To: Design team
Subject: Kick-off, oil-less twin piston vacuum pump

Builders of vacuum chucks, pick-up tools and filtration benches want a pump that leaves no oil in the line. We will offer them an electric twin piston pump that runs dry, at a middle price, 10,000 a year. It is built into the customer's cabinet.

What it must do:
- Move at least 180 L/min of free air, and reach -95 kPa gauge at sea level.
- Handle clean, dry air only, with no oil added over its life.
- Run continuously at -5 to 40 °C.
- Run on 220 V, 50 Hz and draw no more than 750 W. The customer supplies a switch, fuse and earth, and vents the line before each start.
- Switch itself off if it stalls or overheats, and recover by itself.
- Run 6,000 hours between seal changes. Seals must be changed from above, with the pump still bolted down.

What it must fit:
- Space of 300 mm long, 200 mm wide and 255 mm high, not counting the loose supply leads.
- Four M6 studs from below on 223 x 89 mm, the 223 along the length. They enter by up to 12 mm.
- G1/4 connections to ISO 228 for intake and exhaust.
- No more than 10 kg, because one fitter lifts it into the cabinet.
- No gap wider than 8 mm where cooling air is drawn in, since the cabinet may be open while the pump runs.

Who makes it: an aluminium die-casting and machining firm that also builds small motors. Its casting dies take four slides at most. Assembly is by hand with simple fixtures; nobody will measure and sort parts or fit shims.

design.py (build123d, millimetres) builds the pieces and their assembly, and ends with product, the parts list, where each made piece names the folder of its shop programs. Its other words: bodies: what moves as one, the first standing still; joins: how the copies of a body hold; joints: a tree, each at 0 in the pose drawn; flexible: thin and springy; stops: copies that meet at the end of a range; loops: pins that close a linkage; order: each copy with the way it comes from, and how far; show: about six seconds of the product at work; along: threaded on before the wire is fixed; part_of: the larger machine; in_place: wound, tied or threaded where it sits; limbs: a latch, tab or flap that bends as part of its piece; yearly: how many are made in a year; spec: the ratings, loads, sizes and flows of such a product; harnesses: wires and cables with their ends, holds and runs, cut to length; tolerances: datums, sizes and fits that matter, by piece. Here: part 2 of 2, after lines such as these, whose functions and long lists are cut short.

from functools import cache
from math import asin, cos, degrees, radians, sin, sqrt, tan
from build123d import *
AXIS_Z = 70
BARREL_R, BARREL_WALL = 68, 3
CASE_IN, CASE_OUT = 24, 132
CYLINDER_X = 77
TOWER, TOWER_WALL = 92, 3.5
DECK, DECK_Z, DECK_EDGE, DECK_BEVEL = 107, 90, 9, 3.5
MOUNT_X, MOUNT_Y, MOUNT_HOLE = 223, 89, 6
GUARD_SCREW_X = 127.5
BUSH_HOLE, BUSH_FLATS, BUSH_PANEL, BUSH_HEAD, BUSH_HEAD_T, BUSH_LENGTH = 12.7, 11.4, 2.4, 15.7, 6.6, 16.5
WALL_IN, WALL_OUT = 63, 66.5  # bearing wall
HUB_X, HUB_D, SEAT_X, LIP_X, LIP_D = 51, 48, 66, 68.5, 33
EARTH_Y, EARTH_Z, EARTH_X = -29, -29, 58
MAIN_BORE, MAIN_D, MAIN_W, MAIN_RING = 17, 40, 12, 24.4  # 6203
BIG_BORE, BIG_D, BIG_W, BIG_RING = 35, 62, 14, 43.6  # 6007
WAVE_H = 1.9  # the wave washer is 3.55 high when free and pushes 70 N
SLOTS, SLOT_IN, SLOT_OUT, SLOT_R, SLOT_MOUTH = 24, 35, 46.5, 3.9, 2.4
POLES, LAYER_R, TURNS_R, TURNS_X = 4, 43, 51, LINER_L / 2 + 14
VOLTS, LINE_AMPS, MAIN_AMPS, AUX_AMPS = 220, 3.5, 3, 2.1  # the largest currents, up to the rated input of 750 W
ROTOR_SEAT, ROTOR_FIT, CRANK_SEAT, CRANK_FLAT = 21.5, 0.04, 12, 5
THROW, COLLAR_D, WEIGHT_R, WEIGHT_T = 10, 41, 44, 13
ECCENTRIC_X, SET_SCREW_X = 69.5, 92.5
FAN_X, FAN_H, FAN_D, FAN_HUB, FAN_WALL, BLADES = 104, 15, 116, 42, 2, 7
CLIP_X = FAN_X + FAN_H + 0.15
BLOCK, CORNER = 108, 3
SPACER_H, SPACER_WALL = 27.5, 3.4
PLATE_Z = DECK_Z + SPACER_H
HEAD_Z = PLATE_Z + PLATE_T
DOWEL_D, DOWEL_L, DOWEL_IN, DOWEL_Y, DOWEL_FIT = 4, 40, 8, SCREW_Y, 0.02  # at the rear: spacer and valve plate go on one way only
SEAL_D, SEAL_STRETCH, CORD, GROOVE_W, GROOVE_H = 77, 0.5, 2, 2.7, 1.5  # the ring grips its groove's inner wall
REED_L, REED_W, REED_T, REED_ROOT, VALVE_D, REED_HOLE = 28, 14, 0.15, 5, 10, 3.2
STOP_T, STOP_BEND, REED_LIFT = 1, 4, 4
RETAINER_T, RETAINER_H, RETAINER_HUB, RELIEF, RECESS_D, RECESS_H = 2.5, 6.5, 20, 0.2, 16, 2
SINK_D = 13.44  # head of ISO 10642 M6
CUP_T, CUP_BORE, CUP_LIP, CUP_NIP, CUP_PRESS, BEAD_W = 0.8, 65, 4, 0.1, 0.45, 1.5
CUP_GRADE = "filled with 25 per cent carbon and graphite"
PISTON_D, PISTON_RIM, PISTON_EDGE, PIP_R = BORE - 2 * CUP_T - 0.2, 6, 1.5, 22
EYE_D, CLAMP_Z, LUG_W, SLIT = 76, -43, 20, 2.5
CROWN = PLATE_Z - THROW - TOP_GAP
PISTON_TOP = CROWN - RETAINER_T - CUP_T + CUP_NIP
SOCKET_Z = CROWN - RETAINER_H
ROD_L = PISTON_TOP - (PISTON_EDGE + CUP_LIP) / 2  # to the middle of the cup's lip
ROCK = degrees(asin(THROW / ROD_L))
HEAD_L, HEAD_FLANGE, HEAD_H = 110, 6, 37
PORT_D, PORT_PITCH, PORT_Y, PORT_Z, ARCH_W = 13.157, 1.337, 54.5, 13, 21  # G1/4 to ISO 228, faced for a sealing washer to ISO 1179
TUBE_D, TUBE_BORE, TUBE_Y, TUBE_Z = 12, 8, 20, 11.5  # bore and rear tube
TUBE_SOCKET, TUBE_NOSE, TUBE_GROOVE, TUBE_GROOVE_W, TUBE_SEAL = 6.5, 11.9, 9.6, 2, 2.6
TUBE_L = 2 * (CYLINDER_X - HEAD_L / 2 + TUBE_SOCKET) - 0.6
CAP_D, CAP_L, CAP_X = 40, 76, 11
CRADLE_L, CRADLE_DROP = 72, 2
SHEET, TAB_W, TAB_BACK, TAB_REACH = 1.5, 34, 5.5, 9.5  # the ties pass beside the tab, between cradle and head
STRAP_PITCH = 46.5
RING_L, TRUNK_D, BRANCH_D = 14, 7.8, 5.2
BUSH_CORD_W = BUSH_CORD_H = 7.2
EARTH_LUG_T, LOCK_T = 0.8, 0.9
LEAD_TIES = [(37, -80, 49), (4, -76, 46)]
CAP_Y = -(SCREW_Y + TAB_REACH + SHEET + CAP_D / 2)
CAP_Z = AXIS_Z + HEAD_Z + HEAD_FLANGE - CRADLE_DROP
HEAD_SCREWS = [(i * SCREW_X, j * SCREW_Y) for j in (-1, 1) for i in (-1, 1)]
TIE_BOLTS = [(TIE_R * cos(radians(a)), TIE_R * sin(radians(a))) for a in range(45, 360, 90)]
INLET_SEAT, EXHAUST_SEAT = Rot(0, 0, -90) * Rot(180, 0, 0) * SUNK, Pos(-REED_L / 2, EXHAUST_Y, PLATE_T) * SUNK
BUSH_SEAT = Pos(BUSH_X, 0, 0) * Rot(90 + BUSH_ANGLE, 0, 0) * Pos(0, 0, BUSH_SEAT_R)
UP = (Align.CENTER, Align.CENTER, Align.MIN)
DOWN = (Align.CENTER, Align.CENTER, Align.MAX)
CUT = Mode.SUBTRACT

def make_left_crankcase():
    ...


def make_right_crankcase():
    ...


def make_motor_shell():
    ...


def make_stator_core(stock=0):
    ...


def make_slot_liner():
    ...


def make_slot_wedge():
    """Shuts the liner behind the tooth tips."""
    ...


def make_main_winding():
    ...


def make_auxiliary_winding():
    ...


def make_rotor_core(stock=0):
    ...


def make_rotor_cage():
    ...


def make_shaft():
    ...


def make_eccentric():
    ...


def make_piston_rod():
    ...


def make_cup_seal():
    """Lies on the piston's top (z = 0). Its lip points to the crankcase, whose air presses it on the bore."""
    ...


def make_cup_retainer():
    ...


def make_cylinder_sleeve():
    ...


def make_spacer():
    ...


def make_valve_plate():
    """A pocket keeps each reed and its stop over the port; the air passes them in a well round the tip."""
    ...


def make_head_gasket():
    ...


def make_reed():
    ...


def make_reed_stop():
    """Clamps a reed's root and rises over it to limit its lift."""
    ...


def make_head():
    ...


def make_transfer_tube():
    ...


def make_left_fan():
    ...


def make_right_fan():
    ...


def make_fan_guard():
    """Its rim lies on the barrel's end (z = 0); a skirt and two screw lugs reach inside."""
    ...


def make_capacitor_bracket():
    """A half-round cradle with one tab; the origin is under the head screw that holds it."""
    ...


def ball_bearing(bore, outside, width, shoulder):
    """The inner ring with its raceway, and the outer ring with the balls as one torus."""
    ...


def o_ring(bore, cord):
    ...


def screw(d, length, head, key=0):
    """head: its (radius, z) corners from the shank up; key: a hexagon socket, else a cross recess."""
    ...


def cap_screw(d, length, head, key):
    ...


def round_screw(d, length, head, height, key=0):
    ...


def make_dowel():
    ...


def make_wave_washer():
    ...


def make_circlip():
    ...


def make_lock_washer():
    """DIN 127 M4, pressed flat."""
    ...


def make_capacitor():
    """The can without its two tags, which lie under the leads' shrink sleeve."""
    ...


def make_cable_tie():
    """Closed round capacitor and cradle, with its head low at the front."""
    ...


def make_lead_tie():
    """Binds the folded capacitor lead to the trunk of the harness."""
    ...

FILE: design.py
def make_bush():
    tail, corner = BUSH_LENGTH - BUSH_HEAD_T, min(BUSH_CORD_W, BUSH_CORD_H) / 2 - 0.01
    with BuildPart() as bushing:
        Cylinder(BUSH_HOLE / 2 - 0.1, BUSH_PANEL + 0.1, align=DOWN)
        with Locations((0, 0, -tail)):
            Cone(BUSH_HOLE / 2 - 0.9, BUSH_HOLE / 2 + 0.5, tail - BUSH_PANEL - 0.1, align=UP)  # snaps behind the panel
        Box(2 * BUSH_HOLE, BUSH_FLATS - 0.2, 2 * BUSH_LENGTH, mode=Mode.INTERSECT)
        with BuildSketch():
            Circle(BUSH_HEAD / 2)
            Rectangle(BUSH_HEAD, BUSH_FLATS + 2.4, mode=Mode.INTERSECT)
        extrude(amount=BUSH_HEAD_T)
        fillet(bushing.faces().sort_by(Axis.Z)[-1].edges(), 0.8)
        with BuildSketch(Plane.XY.offset(-tail)):
            RectangleRounded(BUSH_CORD_W, BUSH_CORD_H, corner)
        extrude(amount=BUSH_LENGTH, mode=CUT)
        for y, z in ((0.5, -tail), (-0.5, -0.35 * tail), (0.5, 0.4 * BUSH_HEAD_T)):
            with BuildSketch(Plane.XY.offset(z)):
                with Locations((0, y)):
                    RectangleRounded(BUSH_CORD_W, BUSH_CORD_H, corner)
            extrude(amount=0.4 * tail, mode=CUT)  # what stays between are the ridges that bend and grip the cord
        with Locations((0, 0, -tail)):
            Box(2 * BUSH_HOLE, 0.3, tail, align=UP, mode=CUT)  # split between the halves
        with Locations((0, 0, 0)):
            Box(BUSH_HEAD, 0.3, BUSH_HEAD_T, align=(Align.MAX, Align.CENTER, Align.MIN), mode=CUT)  # the other side of the head is the hinge
    return bushing.part


def make_protector():
    with BuildPart() as protector:
        Box(8, 20, 4, align=UP)
        fillet(protector.edges().filter_by(Axis.Y), 1)
    return protector.part


def make_ring_terminal():
    with BuildPart() as terminal:
        with BuildSketch():
            Circle(4.25)
            Rectangle(RING_L, 3.2, align=(Align.MIN, Align.CENTER))
            Circle(2.65, mode=CUT)
        extrude(amount=0.6)
        with Locations((RING_L - 3, 0, 1.7)):
            Cylinder(1.6, 6, rotation=(0, 90, 0))
    return terminal.part


def names(piece, count):
    return [f"{piece}-{k + 1}" for k in range(count)]


# Places. The left end is the right one turned half round the upright, so the throws lie 180 degrees apart.
MIDDLE = Pos(0, 0, AXIS_Z)
ENDS = LEFT, RIGHT = MIDDLE * Rot(0, 0, 180), MIDDLE
RODS = [end * Pos(CYLINDER_X, THROW, 0) * Rot(ROCK, 0, 0) for end in ENDS]
CYLINDERS = [MIDDLE * Pos(s * CYLINDER_X, 0, 0) for s in (-1, 1)]
INLETS, EXHAUSTS = ([c * Pos(0, 0, PLATE_Z) * seat for c in CYLINDERS] for seat in (INLET_SEAT, EXHAUST_SEAT))
HEADS = [end * Pos(CYLINDER_X, 0, HEAD_Z) for end in ENDS]
PORTS = [(head * Pos(0, PORT_Y, PORT_Z)).position for head in HEADS]  # intake; exhaust at the rear
RING = Pos(147, -79, 0) * Rot(0, 0, 160)


def along(x, y=0, z=0):
    """Lays a piece's z along the shaft."""
    return Pos(x, y, z) * Rot(0, 90, 0)


if __name__ == "__main__":
    liner, eccentric, rod, cup, retainer = make_slot_liner(), make_eccentric(), make_piston_rod(), make_cup_seal(), make_cup_retainer()
    sleeve, spacer, plate, gasket, head = make_cylinder_sleeve(), make_spacer(), make_valve_plate(), make_head_gasket(), make_head()
    wedge, reed, stop, tube, guard = make_slot_wedge(), make_reed(), make_reed_stop(), make_transfer_tube(), make_fan_guard()
    main_inner, main_outer = ball_bearing(MAIN_BORE, MAIN_D, MAIN_W, MAIN_RING)
    big_inner, big_outer = ball_bearing(BIG_BORE, BIG_D, BIG_W, BIG_RING)
    tie_bolt, head_screw, clamp_screw = cap_screw(5, 130, 8.5, 4), cap_screw(5, 50, 8.5, 4), cap_screw(5, 20, 8.5, 4)
    set_screw, retainer_screw, plug = screw(6, 20, [(3, 0)], 3), screw(6, 16, [(3, -3.72), (SINK_D / 2, 0)], 4), screw(PORT_D, 10, [(PORT_D / 2, 0)], 7)
    reed_screw, guard_screw, earth_screw = round_screw(3, 6, 5.7, 1.65, 2), round_screw(2.9, 9.5, 5.5, 2.4), round_screw(4, 8, 8, 3.1)
    sleeve_seal, tube_seal, circlip, cable_tie = o_ring(SEAL_D, CORD), o_ring(9.5, 1.5), make_circlip(), make_cable_tie()
    stator = MIDDLE * along(0) * Rot(0, 0, 180 / SLOTS)
    mains = [LEFT * along(SEAT_X - MAIN_W - WAVE_H), RIGHT * along(SEAT_X - MAIN_W)]
    bigs = [end * along(CYLINDER_X - BIG_W / 2, THROW) for end in ENDS]
    tubes = [MIDDLE * along(0, s * TUBE_Y, HEAD_Z + TUBE_Z) for s in (-1, 1)]
    seats = [c * Pos(x, y, HEAD_Z + HEAD_FLANGE) for c in CYLINDERS for x, y in HEAD_SCREWS]
    bracket_seat = seats.pop(4)
    earth_seat = RIGHT * Pos(EARTH_X - EARTH_LUG_T, EARTH_Y, EARTH_Z) * Rot(0, -90, 0)
    assembly = Compound(children=[
        LEFT * make_left_crankcase(),  # Left crankcase-1
        RIGHT * make_right_crankcase(),  # Right crankcase-1
        MIDDLE * along(0) * make_motor_shell(),  # Motor shell-1
        stator * make_stator_core(),  # Stator core-1
        *[stator * Rot(0, 0, 360 * k / SLOTS) * liner for k in range(SLOTS)],  # Slot liner
        *[stator * Rot(0, 0, 360 * k / SLOTS) * along(SLOT_IN) * wedge for k in range(SLOTS)],  # Slot wedge
        stator * make_main_winding(),  # Main winding-1
        stator * make_auxiliary_winding(),  # Auxiliary winding-1
        MIDDLE * along(TURNS_X, 0, (LAYER_R + TURNS_R) / 2) * make_protector(),  # Thermal protector-1
        MIDDLE * along(0) * make_shaft(),  # Shaft-1
        MIDDLE * along(0) * make_rotor_core(),  # Rotor core-1
        MIDDLE * along(0) * make_rotor_cage(),  # Rotor cage-1
        *[place * main_inner for place in mains],  # Main bearing inner
        *[place * main_outer for place in mains],  # Main bearing outer
        LEFT * along(SEAT_X - WAVE_H) * make_wave_washer(),  # Wave washer-1
        *[LEFT * along(WALL_OUT, y, z) * tie_bolt for y, z in TIE_BOLTS],  # Tie bolt
        *[end * along(ECCENTRIC_X) * eccentric for end in ENDS],  # Eccentric
        *[end * Pos(SET_SCREW_X, CRANK_FLAT + 20, 0) * Rot(-90, 0, 0) * set_screw for end in ENDS],  # Set screw
        *[place * big_inner for place in bigs],  # Rod bearing inner
        *[place * big_outer for place in bigs],  # Rod bearing outer
        *[place * rod for place in RODS],  # Piston rod
        *[place * Pos(0, LUG_W / 2, CLAMP_Z) * Rot(-90, 0, 0) * clamp_screw for place in RODS],  # Clamp screw
        *[place * Pos(0, 0, PISTON_TOP) * cup for place in RODS],  # Cup seal
        *[place * Pos(0, 0, CROWN) * retainer for place in RODS],  # Cup retainer
        *[place * Pos(0, 0, CROWN - RECESS_H) * retainer_screw for place in RODS],  # Retainer screw
        *[c * Pos(0, DOWEL_Y, DECK_Z - DOWEL_IN) * make_dowel() for c in CYLINDERS],  # Dowel
        *[c * Pos(0, 0, DECK_Z) * spacer for c in CYLINDERS],  # Spacer
        *[c * Pos(0, 0, PLATE_Z) * sleeve for c in CYLINDERS],  # Cylinder sleeve
        *[c * Pos(0, 0, PLATE_Z + GROOVE_H / 2) * sleeve_seal for c in CYLINDERS],  # Sleeve O-ring
        *[c * Pos(0, 0, PLATE_Z) * plate for c in CYLINDERS],  # Valve plate
        *[place * reed for place in INLETS + EXHAUSTS],  # Reed
        *[place * Pos(0, 0, REED_T) * stop for place in INLETS + EXHAUSTS],  # Reed stop
        *[place * Pos(0, 0, REED_T + STOP_T) * reed_screw for place in INLETS + EXHAUSTS],  # Reed screw
        *[c * Pos(0, 0, HEAD_Z - GROOVE_H) * gasket for c in CYLINDERS],  # Head gasket
        *[place * head for place in HEADS],  # Head
        *[place * Pos(0, 0.5 - PORT_Y, PORT_Z) * Rot(90, 0, 0) * plug for place in HEADS],  # Port plug
        *[place * tube for place in tubes],  # Transfer tube
        *[place * Pos(0, 0, s * (TUBE_L / 2 - TUBE_SEAL)) * tube_seal for place in tubes for s in (-1, 1)],  # Tube O-ring
        *[place * head_screw for place in seats + [bracket_seat * Pos(0, 0, SHEET)]],  # Head screw
        LEFT * along(FAN_X) * make_left_fan(),  # Left fan-1
        RIGHT * along(FAN_X) * make_right_fan(),  # Right fan-1
        *[end * along(CLIP_X) * circlip for end in ENDS],  # Circlip
        *[end * along(CASE_OUT) * guard for end in ENDS],  # Fan guard
        *[end * Pos(GUARD_SCREW_X, s * BARREL_R, 0) * Rot(-90 * s, 0, 0) * guard_screw for end in ENDS for s in (-1, 1)],  # Guard screw
        bracket_seat * make_capacitor_bracket(),  # Capacitor bracket-1
        along(CAP_X, CAP_Y, CAP_Z) * make_capacitor(),  # Capacitor-1
        *[Pos(CAP_X + (CRADLE_L + s * STRAP_PITCH) / 2, CAP_Y, CAP_Z) * cable_tie for s in (-1, 1)],  # Cable tie
        RIGHT * BUSH_SEAT * make_bush(),  # Strain relief bush-1
        earth_seat * make_lock_washer(),  # Lock washer-1
        earth_seat * Pos(0, 0, LOCK_T) * earth_screw,  # Earth screw-1
        *[Pos(place) * Rot(17, 0, 0) * make_lead_tie() for place in LEAD_TIES],  # Lead tie
        RING * make_ring_terminal(),  # Ring terminal-1
    ])


def made(name, material, finish, **more):
    return {name: {"folder": name.lower().replace(" ", "_"), "material": material, "finish": finish, **more}}


def put(copies, way, travel):
    return {"put": [copies] if isinstance(copies, str) else copies, "from": list(way), "travel": travel}


def crank_steps(n, s):
    """The rod, with its clamp screw in loosely, goes down its tower aslant and swings over the shaft's end; the eccentric then slides into its eye."""
    rod = Plane(RODS[n - 1])
    slant = rod.z_dir.rotate(Axis.Y, -31 * s)
    return [{"group": f"rod {n}", "steps": [{"put": [f"Piston rod-{n}"]}, put(f"Clamp screw-{n}", rod.y_dir, 70)]},
            {"put": [f"@rod {n}"], "path": [[0, -s * THROW / 2, 0], list(slant * 170)], "turn": {"at": [s * CYLINDER_X, 0, AXIS_Z + ROD_L], "axis": [0, -s, 0], "angle": 31}},
            {"group": f"crank {n}", "steps": [{"put": [f"Eccentric-{n}"]}, put([f"Rod bearing inner-{n}", f"Rod bearing outer-{n}"], (-s, 0, 0), 20)]},
            put(f"@crank {n}", (s, 0, 0), 70), put(f"Set screw-{n}", (0, s, 0), 70),
            *[put(f"{piece}-{n}", rod.z_dir, 25) for piece in ("Cup seal", "Cup retainer", "Retainer screw")]]


def cylinder_steps(n):
    return [put(f"Dowel-{n}", ABOVE, 40), put(f"Spacer-{n}", ABOVE, 40), put(f"Cylinder sleeve-{n}", ABOVE, 40),
            {"group": f"valves {n}", "steps": [{"put": [f"Valve plate-{n}"]},
                                               *[put(f"{piece}-{n + k}", Plane(seats[n - 1]).z_dir, 15) for k, seats in ((0, INLETS), (2, EXHAUSTS))
                                                 for piece in ("Reed", "Reed stop", "Reed screw")],
                                               put(f"Sleeve O-ring-{n}", BELOW, 15), put(f"Head gasket-{n}", ABOVE, 15)]},
            put(f"@valves {n}", ABOVE, 30)]


def reed_limb(name, copy, place):
    return {"name": name, "of": copy, "box": [[REED_ROOT, -REED_W, -1], [2 * REED_L, REED_W, 1]],
            "at": (place * Pos(REED_ROOT, 0, REED_T)).position, "axis": -Plane(place).y_dir, "range": [0, REED_LIFT]}


ABOVE, BELOW, FROM_LEFT, FROM_RIGHT = (0, 0, 1), (0, 0, -1), (-1, 0, 0), (1, 0, 0)
SIDES = [(1, -1, "left"), (2, 1, "right")]
CAST, CAST_LOOK = "aluminium A380", "cast aluminium"


def eighth_turn(k):
    """A reed lifts once the air above its piston has expanded or been compressed, and is shut again at the dead centre."""
    lifted = {"right inlet": (3, 4, 5), "left exhaust": (4, 5), "left inlet": (7, 0, 1), "right exhaust": (0, 1)}
    return {"move": {"motor": 45 * k, **{reed: REED_LIFT * (k % 8 in eighths) for reed, eighths in lifted.items()}}, "seconds": 0.3, "steady": True}


def lead(copy, radius, angle, turn):
    """Where leads are soldered to the right end turns; the angle runs from the front over the top."""
    a = radians(angle)
    return {"on": copy, "by": "solder", "at": [TURNS_X, -radius * cos(a), AXIS_Z + radius * sin(a)], "out": [1, -turn * sin(a), -turn * cos(a)], "after": "Thermal protector-1"}


# Live runs through the protector to both windings; the auxiliary winding returns through the capacitor.
HARNESS = {
    "name": "Motor leads", "after": "@lead end",
    "ends": {
        "main": lead("Main winding-1", 48, 58, 0.6),
        "aux": lead("Auxiliary winding-1", 39, 65, 0.5),
        "cutout": {"on": "Thermal protector-1", "by": "solder", "at": [TURNS_X + 2, -10, AXIS_Z + (LAYER_R + TURNS_R) / 2], "out": [0.5, -1, -0.2], "after": "Thermal protector-1"},
        "earth": {"on": "Earth screw-1", "by": "ring M4", "at": [EARTH_X, EARTH_Y, AXIS_Z + EARTH_Z], "out": [0, -0.3, 1], "row": [-1, 0, 0], "after": "Earth screw-1"},
        "cap": {"on": "Capacitor-1", "by": "solder", "at": [CAP_X + CAP_L - 1, CAP_Y, CAP_Z + 9], "out": [1, 0, -1.4], "row": [0, 1, 0], "after": "Capacitor-1"},
        "ring": {"on": "Ring terminal-1", "by": "solder", "at": (RING * Pos(RING_L, 0, 1.7)).position, "out": Plane(RING).x_dir, "after": "Ring terminal-1"},
        "live": {"by": "open", "at": [139, -66, 47], "out": [-0.4, 0, -1]},
        "neutral": {"by": "open", "at": [140, -42, 6], "out": [-0.4, -1, 0.2]},
    },
    "holds": {
        "inside": {"by": "tape", "on": "Auxiliary winding-1", "at": [TURNS_X + 4, -36, 85], "along": [0, -0.3, -1], "after": "Thermal protector-1"},  # bound to the end turns
        "bush": {"by": "Strain relief bush-1", "at": (RIGHT * BUSH_SEAT).position, "along": Plane(BUSH_SEAT).z_dir, "after": "Strain relief bush-1"},
        **{f"tie{n}": {"by": f"Lead tie-{n}", "at": place, "along": [-1, 0, 0]} for n, place in enumerate(LEAD_TIES, 1)},
        "cuff": {"at": [94, CAP_Y, CAP_Z - 6], "along": [-0.35, 0, 1]},
        "fork": {"at": [73, -85, 4], "along": [1, 0.1, 0]},
    },
    "runs": [
        *[{"via": [end, length, "inside"], "cover": "sleeve"} for end, length in (("main", 31), ("aux", 32), ("cutout", 45))], ["inside", 46, "bush"], ["earth", 38, "bush"],
        {"via": ["bush", 0, "tie1"], "dressed": True}, {"via": ["tie1", 0, "tie2"], "cover": "sleeve", "dressed": True},
        {"via": ["tie2", 0, [-11, -73, 41], [-20, -76, 43], [-22, -81, 52], [-13, -82, 57], *[[x, y - 2, z + 6.5] for x, y, z in LEAD_TIES[::-1]],
                 [46, -82, 58], [54, -79, 70], [71, -74, 94], [87, -74, 121], [95, -76, 146], [96, -77, 176], "cuff"], "cover": "sleeve", "dressed": True},
        {"via": ["cuff", 0, "cap"], "cover": "shrink", "dressed": True},
        {"via": ["tie2", 0, [-8, -71, 50], [-24, -73, 60], [-56, -75, 70], [-95, -75, 76], [-128, -77, 79], [-134, -81, 68], [-125, -88, 47], [-104, -96, 21],
                 [-81, -98, 8], [-54, -102, 4], [-28, -98, 6], [1, -90, 10], [40, -87, 5], "fork"], "cover": "sleeve", "dressed": True},
        {"via": ["fork", 0, [98, -81, 6], [116, -72, 9], "ring"], "dressed": True},
        {"via": ["fork", 0, [103, -78, 3], [122, -70, 16], "live"], "dressed": True},
        {"via": ["fork", 0, [103, -75, 3], [124, -65, 13], "neutral"], "dressed": True},
    ],
    "wires": [
        ["L", "live.1", "cutout.1", "AWG16 600 V silicone black", LINE_AMPS], ["N", "neutral.1", "main.2", "AWG16 600 V silicone black", LINE_AMPS],
        ["PE", "ring.1", "earth.1", "AWG16 600 V silicone yellow"],
        ["COMMON", "cutout.2", "main.1", "AWG20 600 V silicone white", MAIN_AMPS], ["COMMON", "cutout.2", "aux.1", "AWG20 600 V silicone white", AUX_AMPS],
        ["AUX", "aux.2", "cap.1", "AWG18 600 V silicone red", AUX_AMPS], ["N", "main.2", "cap.2", "AWG18 600 V silicone red", AUX_AMPS],
    ],
}

product = {
    "name": "Oil-less twin piston vacuum pump",
    "yearly": 10000,
    "pieces": {
        **made("Left crankcase", CAST, CAST_LOOK),
        **made("Right crankcase", CAST, CAST_LOOK),
        **made("Motor shell", "mild steel S235", "black paint"),
        **made("Stator core", "electrical steel M400-50A", "varnished steel"),
        **made("Slot liner", "polyester film", "white plastic", flexible=True),
        **made("Slot wedge", "polyester film", "white plastic"),
        **made("Main winding", "copper winding", "copper"),
        **made("Auxiliary winding", "copper winding", "copper"),
        **made("Shaft", "steel C45", "oiled steel"),
        **made("Rotor core", "electrical steel M400-50A", "oiled steel"),
        **made("Rotor cage", CAST, CAST_LOOK),
        **made("Eccentric", "sintered steel", "oiled steel"),
        **made("Piston rod", CAST, CAST_LOOK),
        **made("Cup seal", "PTFE", "#3a3532 plastic", flexible=True, grade=CUP_GRADE),
        **made("Cup retainer", CAST, CAST_LOOK),
        **made("Spacer", CAST, CAST_LOOK),
        **made("Cylinder sleeve", "aluminium 6061-T6", "dark grey anodised aluminium"),
        **made("Valve plate", CAST, "#453d3b paint"),
        **made("Reed", "stainless spring steel 301", "stainless steel"),
        **made("Reed stop", "stainless steel 304", "stainless steel"),
        **made("Head gasket", "silicone", "#b5482e rubber"),
        **made("Head", CAST, CAST_LOOK, threads=[{"male": False, "d": PORT_D, "pitch": PORT_PITCH, "from": [0, s * PORT_Y, PORT_Z], "to": [0, s * (PORT_Y - 15), PORT_Z]} for s in (-1, 1)]),
        **made("Transfer tube", "aluminium 6061-T6", "polished aluminium"),
        **made("Left fan", "PA6-GF30", "black plastic"),
        **made("Right fan", "PA6-GF30", "black plastic"),
        **made("Fan guard", "PA6-GF30", "black plastic"),
        **made("Capacitor bracket", "stainless steel 304", "polished stainless steel"),
        "Thermal protector": {"bought": "thermal protector 250 V 8 A, opens at 130 C, self-resetting, sleeved", "material": "steel", "finish": "white plastic", "grams": 3},
        "Main bearing inner": {"bought": "BEARING 6203"},  # all four bearings are sealed (2RS) and greased for life
        "Main bearing outer": {"bought": "BEARING 6203"},
        "Rod bearing inner": {"bought": "BEARING 6007"},
        "Rod bearing outer": {"bought": "BEARING 6007"},
        "Wave washer": {"bought": "wave spring washer for bearing 6203, 39.6 x 33.2 x 0.5, 70 N", "material": "spring steel", "finish": "bright steel", "grams": 1.4, "flexible": True},
        "Tie bolt": {"bought": "motor through bolt M5 x 130, class 8.8, hexagon socket 4", "material": "bolt steel 23MnB4", "finish": "zinc steel", "grams": 22,
                     "threads": [{"male": True, "d": 5, "pitch": 0.8, "from": [0, 0, -108], "to": [0, 0, -130]}]},
        "Set screw": {"bought": "ISO4026 M6x20"},
        "Clamp screw": {"bought": "ISO4762 M5x20"},  # with a nylon locking patch; tightened to 3 N m
        "Dowel": {"bought": f"ISO2338 {DOWEL_D}x{DOWEL_L}"},
        "Retainer screw": {"bought": "ISO10642 M6x16"},
        "Reed screw": {"bought": "ISO7380 M3x6"},
        "Head screw": {"bought": "ISO4762 M5x50", "finish": "zinc steel"},  # tightened to 4 N m, like the tie bolts
        "Guard screw": {"bought": "TAPPING 2.9x9.5", "finish": "zinc steel"},
        "Earth screw": {"bought": "ISO7045 M4x8"},
        "Lock washer": {"bought": "spring lock washer M4, DIN 127 B, 4.1 x 7.6 x 0.9", "material": "zinc steel", "finish": "zinc steel", "grams": 0.2},
        "Sleeve O-ring": {"bought": f"ORING {SEAL_D}x{CORD}", "material": "rubber FKM"},
        "Tube O-ring": {"bought": "ORING 9.5x1.5", "material": "rubber FKM"},
        "Port plug": {"bought": "taper screw plug DIN906 R1/4, steel, hexagon socket 7", "material": "mild steel S235", "finish": "blackened steel", "grams": 8,
                      "threads": [{"male": True, "d": PORT_D, "pitch": PORT_PITCH, "from": [0, 0, 0], "to": [0, 0, -10]}]},
        "Circlip": {"bought": "shaft circlip DIN 471 10 x 1, groove 9.6 x 1.1", "material": "spring steel", "finish": "blackened spring steel", "grams": 0.5, "flexible": True},
        "Capacitor": {"bought": "motor run capacitor 15 uF 450 V, 40 x 76, solder tags", "material": "pp filled with film and resin", "finish": "#1478e6 plastic", "grams": 110},
        "Cable tie": {"bought": "cable tie 3.6 x 200, nylon, 180 N", "material": "pa66", "finish": "natural white nylon", "grams": 1, "flexible": True},
        "Lead tie": {"bought": "cable tie 2.5 x 100, nylon, 80 N", "material": "pa66", "finish": "natural white nylon", "grams": 0.3, "flexible": True},
        "Ring terminal": {"bought": "open-barrel ring terminal M5, 0.5 to 1.5 mm2", "material": "copper, tinned", "finish": "tin", "grams": 0.5},
        "Strain relief bush": {"bought": "strain relief bushing, hole 12.7 x 11.4, round cord 7.2", "material": "pa6", "finish": "black plastic", "grams": 1.6},
    },
    # The heights that set the gap over the piston and the nip of its cup; bearing seats to ISO 286, k6 on the shaft and k5 on the eccentric
    "tolerances": {
        **{f"{side.title()} crankcase": {"features": [{"at": [CYLINDER_X + (DECK - TOWER_WALL) / 2, 0, DECK_Z], "place": 0.05}]} for n, s, side in SIDES},
        "Spacer": {"features": [{"at": [(BLOCK - SPACER_WALL) / 2, 0, SPACER_H], "place": 0.03}]},
        "Shaft": {"features": [{"at": [MAIN_BORE / 2, 0, s * (SEAT_X - MAIN_W / 2)], "size": [-0.009, 0.002]} for s in (-1, 1)]},
        "Eccentric": {"datums": [[0, THROW, 0], [CRANK_SEAT / 2, 0, BIG_W / 2]],
                      "features": [{"at": [BIG_BORE / 2, THROW, BIG_W / 2], "size": [-0.008, 0.003], "position": 0.06}]},
        "Piston rod": {"features": [{"at": [0, 0, BIG_D / 2], "size": "H7", "position": 0.1}, {"at": [PIP_R, 0, SOCKET_Z], "place": 0.02}]},
        "Cup retainer": {"features": [{"at": [PIP_R, 0, 0], "place": 0.03}, {"at": [(CUP_BORE + BEAD_W) / 2, 0, -RETAINER_T], "place": 0.02}]},
        "Cup seal": {"features": [{"at": [(CUP_BORE + BEAD_W) / 2, 0, CUP_T], "place": 0.04}]},
    },
    "bodies": {
        "frame": ["Right crankcase-1"],
        "rotor": ["Shaft-1", "Rotor core-1", "Rotor cage-1", "Left fan-1", "Right fan-1",
                  *[copy for piece in ("Main bearing inner", "Eccentric", "Set screw", "Rod bearing inner", "Circlip") for copy in names(piece, 2)]],
        **{f"{side} piston": [f"{piece}-{n}" for piece in ("Piston rod", "Rod bearing outer", "Clamp screw", "Cup seal", "Cup retainer", "Retainer screw")] for n, s, side in SIDES},
    },
    "joins": [
        ["Stator core-1", "Motor shell-1", "press"], ["Shaft-1", "Rotor core-1", "press"], ["Rotor cage-1", "Rotor core-1", "overmould"],  # die-cast through the core
        # Impregnating varnish bonds the windings in all slots, and the protector is laced on before it
        *[[film, "Stator core-1", "glue"] for film in names("Slot liner", SLOTS) + names("Slot wedge", SLOTS)],
        ["Main winding-1", "Slot liner-1", "glue"], ["Auxiliary winding-1", "Slot liner-4", "glue"],
        ["Auxiliary winding-1", "Main winding-1", "glue"], ["Thermal protector-1", "Main winding-1", "glue"],
        *[["Shaft-1", f"Main bearing inner-{n}", "press"] for n in (1, 2)],
        *[["Shaft-1", f"{side.title()} fan-1", "press"] for n, s, side in SIDES],
        *[[f"Dowel-{n}", f"{side.title()} crankcase-1", "press"] for n, s, side in SIDES],
        *[[f"Eccentric-{n}", f"Rod bearing inner-{n}", "press"] for n in (1, 2)],
        *[[f"Piston rod-{n}", f"Rod bearing outer-{n}", "clamp"] for n in (1, 2)],
        *[[f"Cable tie-{n}", held, "tie"] for n in (1, 2) for held in ("Capacitor-1", "Capacitor bracket-1")],
        ["Strain relief bush-1", "Right crankcase-1", "snap"],
        # Releasable thread locker, which also seals the plugs and the reed screws' through holes; the clamp screws, tightened later, have a nylon patch instead
        *[[f"{piece}-{n}", f"{tapped}-{n}", "glue"] for n in (1, 2) for piece, tapped in (
            ("Set screw", "Eccentric"), ("Clamp screw", "Piston rod"), ("Retainer screw", "Piston rod"), ("Port plug", "Head"))],
        *[[f"Reed screw-{n + k}", f"Valve plate-{n}", "glue"] for n in (1, 2) for k in (0, 2)],
    ],
    "joints": [
        {"name": "motor", "type": "hinge", "on": "frame", "moves": "rotor", "at": [0, 0, AXIS_Z], "axis": [1, 0, 0]},
        *[{"name": f"{side} rod", "type": "hinge", "on": "rotor", "moves": f"{side} piston", "at": RODS[n - 1].position, "axis": [1, 0, 0]} for n, s, side in SIDES],
    ],
    # The cup's lip slides and rocks in the sleeve like a pin in a slot
    "loops": [{"type": "slot", "between": ["frame", f"{side} piston"], "at": (RODS[n - 1] * Pos(0, 0, ROD_L)).position, "axis": [1, 0, 0], "along": [0, 0, 1]} for n, s, side in SIDES],
    "limbs": [limb for n, s, side in SIDES for limb in (reed_limb(f"{side} inlet", f"Reed-{n}", INLETS[n - 1]), reed_limb(f"{side} exhaust", f"Reed-{n + 2}", EXHAUSTS[n - 1]))],
    "stops": [{"joint": f"{side} {valve}", "at": REED_LIFT, "between": [f"{side} {valve}", f"Reed stop-{n + k}"]} for n, s, side in SIDES for k, valve in ((0, "inlet"), (2, "exhaust"))],
    "order": [
        {"put": ["Stator core-1"]}, put(names("Slot liner", SLOTS), FROM_RIGHT, 70),
        {"put": ["Main winding-1"], "in_place": "wound"}, {"put": ["Auxiliary winding-1"], "in_place": "wound"},
        put(names("Slot wedge", SLOTS), FROM_RIGHT, 90), put("Thermal protector-1", FROM_RIGHT, 20), put("Motor shell-1", FROM_LEFT, 80),
        {"group": "lead end", "steps": [{"put": ["Right crankcase-1"]}, put("Lock washer-1", FROM_LEFT, 50), put("Earth screw-1", FROM_LEFT, 50)]},
        put("@lead end", FROM_RIGHT, 60), put("Strain relief bush-1", Plane(BUSH_SEAT).z_dir, 20), put("Ring terminal-1", ABOVE, 10),
        {"group": "rotor", "steps": [{"put": ["Rotor core-1"]}, put("Rotor cage-1", FROM_RIGHT, 70), put("Shaft-1", FROM_RIGHT, 170),  # the cage is cast in place
                                     *[put([f"Main bearing inner-{n}", f"Main bearing outer-{n}"], (s, 0, 0), 80) for n, s, side in SIDES]]},
        put("@rotor", FROM_LEFT, 180),
        {"group": "spring end", "steps": [{"put": ["Left crankcase-1"]}, put("Wave washer-1", FROM_RIGHT, 50)]},
        put("@spring end", FROM_LEFT, 110), put(names("Tie bolt", 4), FROM_LEFT, 200),
        *[step for n, s, side in SIDES for step in crank_steps(n, s)],
        *cylinder_steps(1), *cylinder_steps(2),
        {"group": "heads", "steps": [
            {"put": ["Head-1"]},
            *[step for n in (1, 2) for step in (
                {"group": f"tube {n}", "steps": [{"put": [f"Transfer tube-{n}"]}, put(f"Tube O-ring-{2 * n - 1}", FROM_LEFT, 10), put(f"Tube O-ring-{2 * n}", FROM_RIGHT, 10)]},
                put(f"@tube {n}", FROM_RIGHT, 20))],
            put("Head-2", FROM_RIGHT, 20), *[put(f"Port plug-{n}", (0, -s, 0), 20) for n, s, side in SIDES]]},
        put("@heads", ABOVE, 30), put("Capacitor bracket-1", ABOVE, 60), put(names("Head screw", 8), ABOVE, 90),
        # The clamp screws are tightened here through the key holes, once each cup has centred its rod under the bore
        put("Capacitor-1", ABOVE, 60), {"put": names("Cable tie", 2) + names("Lead tie", 2), "in_place": "tied"},
        *[put(copy, (s, 0, 0), 40) for n, s, side in SIDES for copy in (f"{side.title()} fan-1", f"Circlip-{n}", f"Fan guard-{n}")],
        put(["Guard screw-2", "Guard screw-3"], (0, -1, 0), 20), put(["Guard screw-1", "Guard screw-4"], (0, 1, 0), 20),
    ],
    "part_of": "vacuum equipment, which encloses the pump and its flying leads and gives it a switched, fused, earthed supply",
    "harnesses": [HARNESS],
    "show": [eighth_turn(k) for k in range(1, 17)],
    "spec": {
        "volts": VOLTS, "watts": 750, "rpm": 1400, "grams": 11500, "mbar": 50, "range_c": [-5, 40],  # the rated input; about 430 W at the heaviest load
        "vacuum": [copy for piece in ("Head", "Valve plate", "Cylinder sleeve", "Cup seal", "Cup retainer") for copy in names(piece, 2)] + names("Reed", 4) + ["Transfer tube-1"],
        "mates": [[f"Head-{n}", "G1/4", PORTS[n - 1], [0, s, 0]] for n, s, side in SIDES]
                 + [[f"{side.title()} crankcase-1", mate] for n, s, side in SIDES for mate in (f"holes {MOUNT_Y}", f"M{MOUNT_HOLE}")],
        "flows": [{"of": "air", "bar": -0.95, "in": PORTS[0] + Vector(0, 3, 0), "out": PORTS[1] - Vector(0, 3, 0), "bore": 6,
                   "open": {f"{side} {valve}": REED_LIFT for n, s, side in SIDES for valve in ("inlet", "exhaust")},
                   "shut": {f"{side} {valve}": 0 for n, s, side in SIDES for valve in ("inlet", "exhaust")}}],
        "loads": [{"joint": "motor", "newton_metres": 4.3}, *[{"on": copy, "newtons": 490, "way": ABOVE} for copy in names("Cup retainer", 2)]],
    },
}
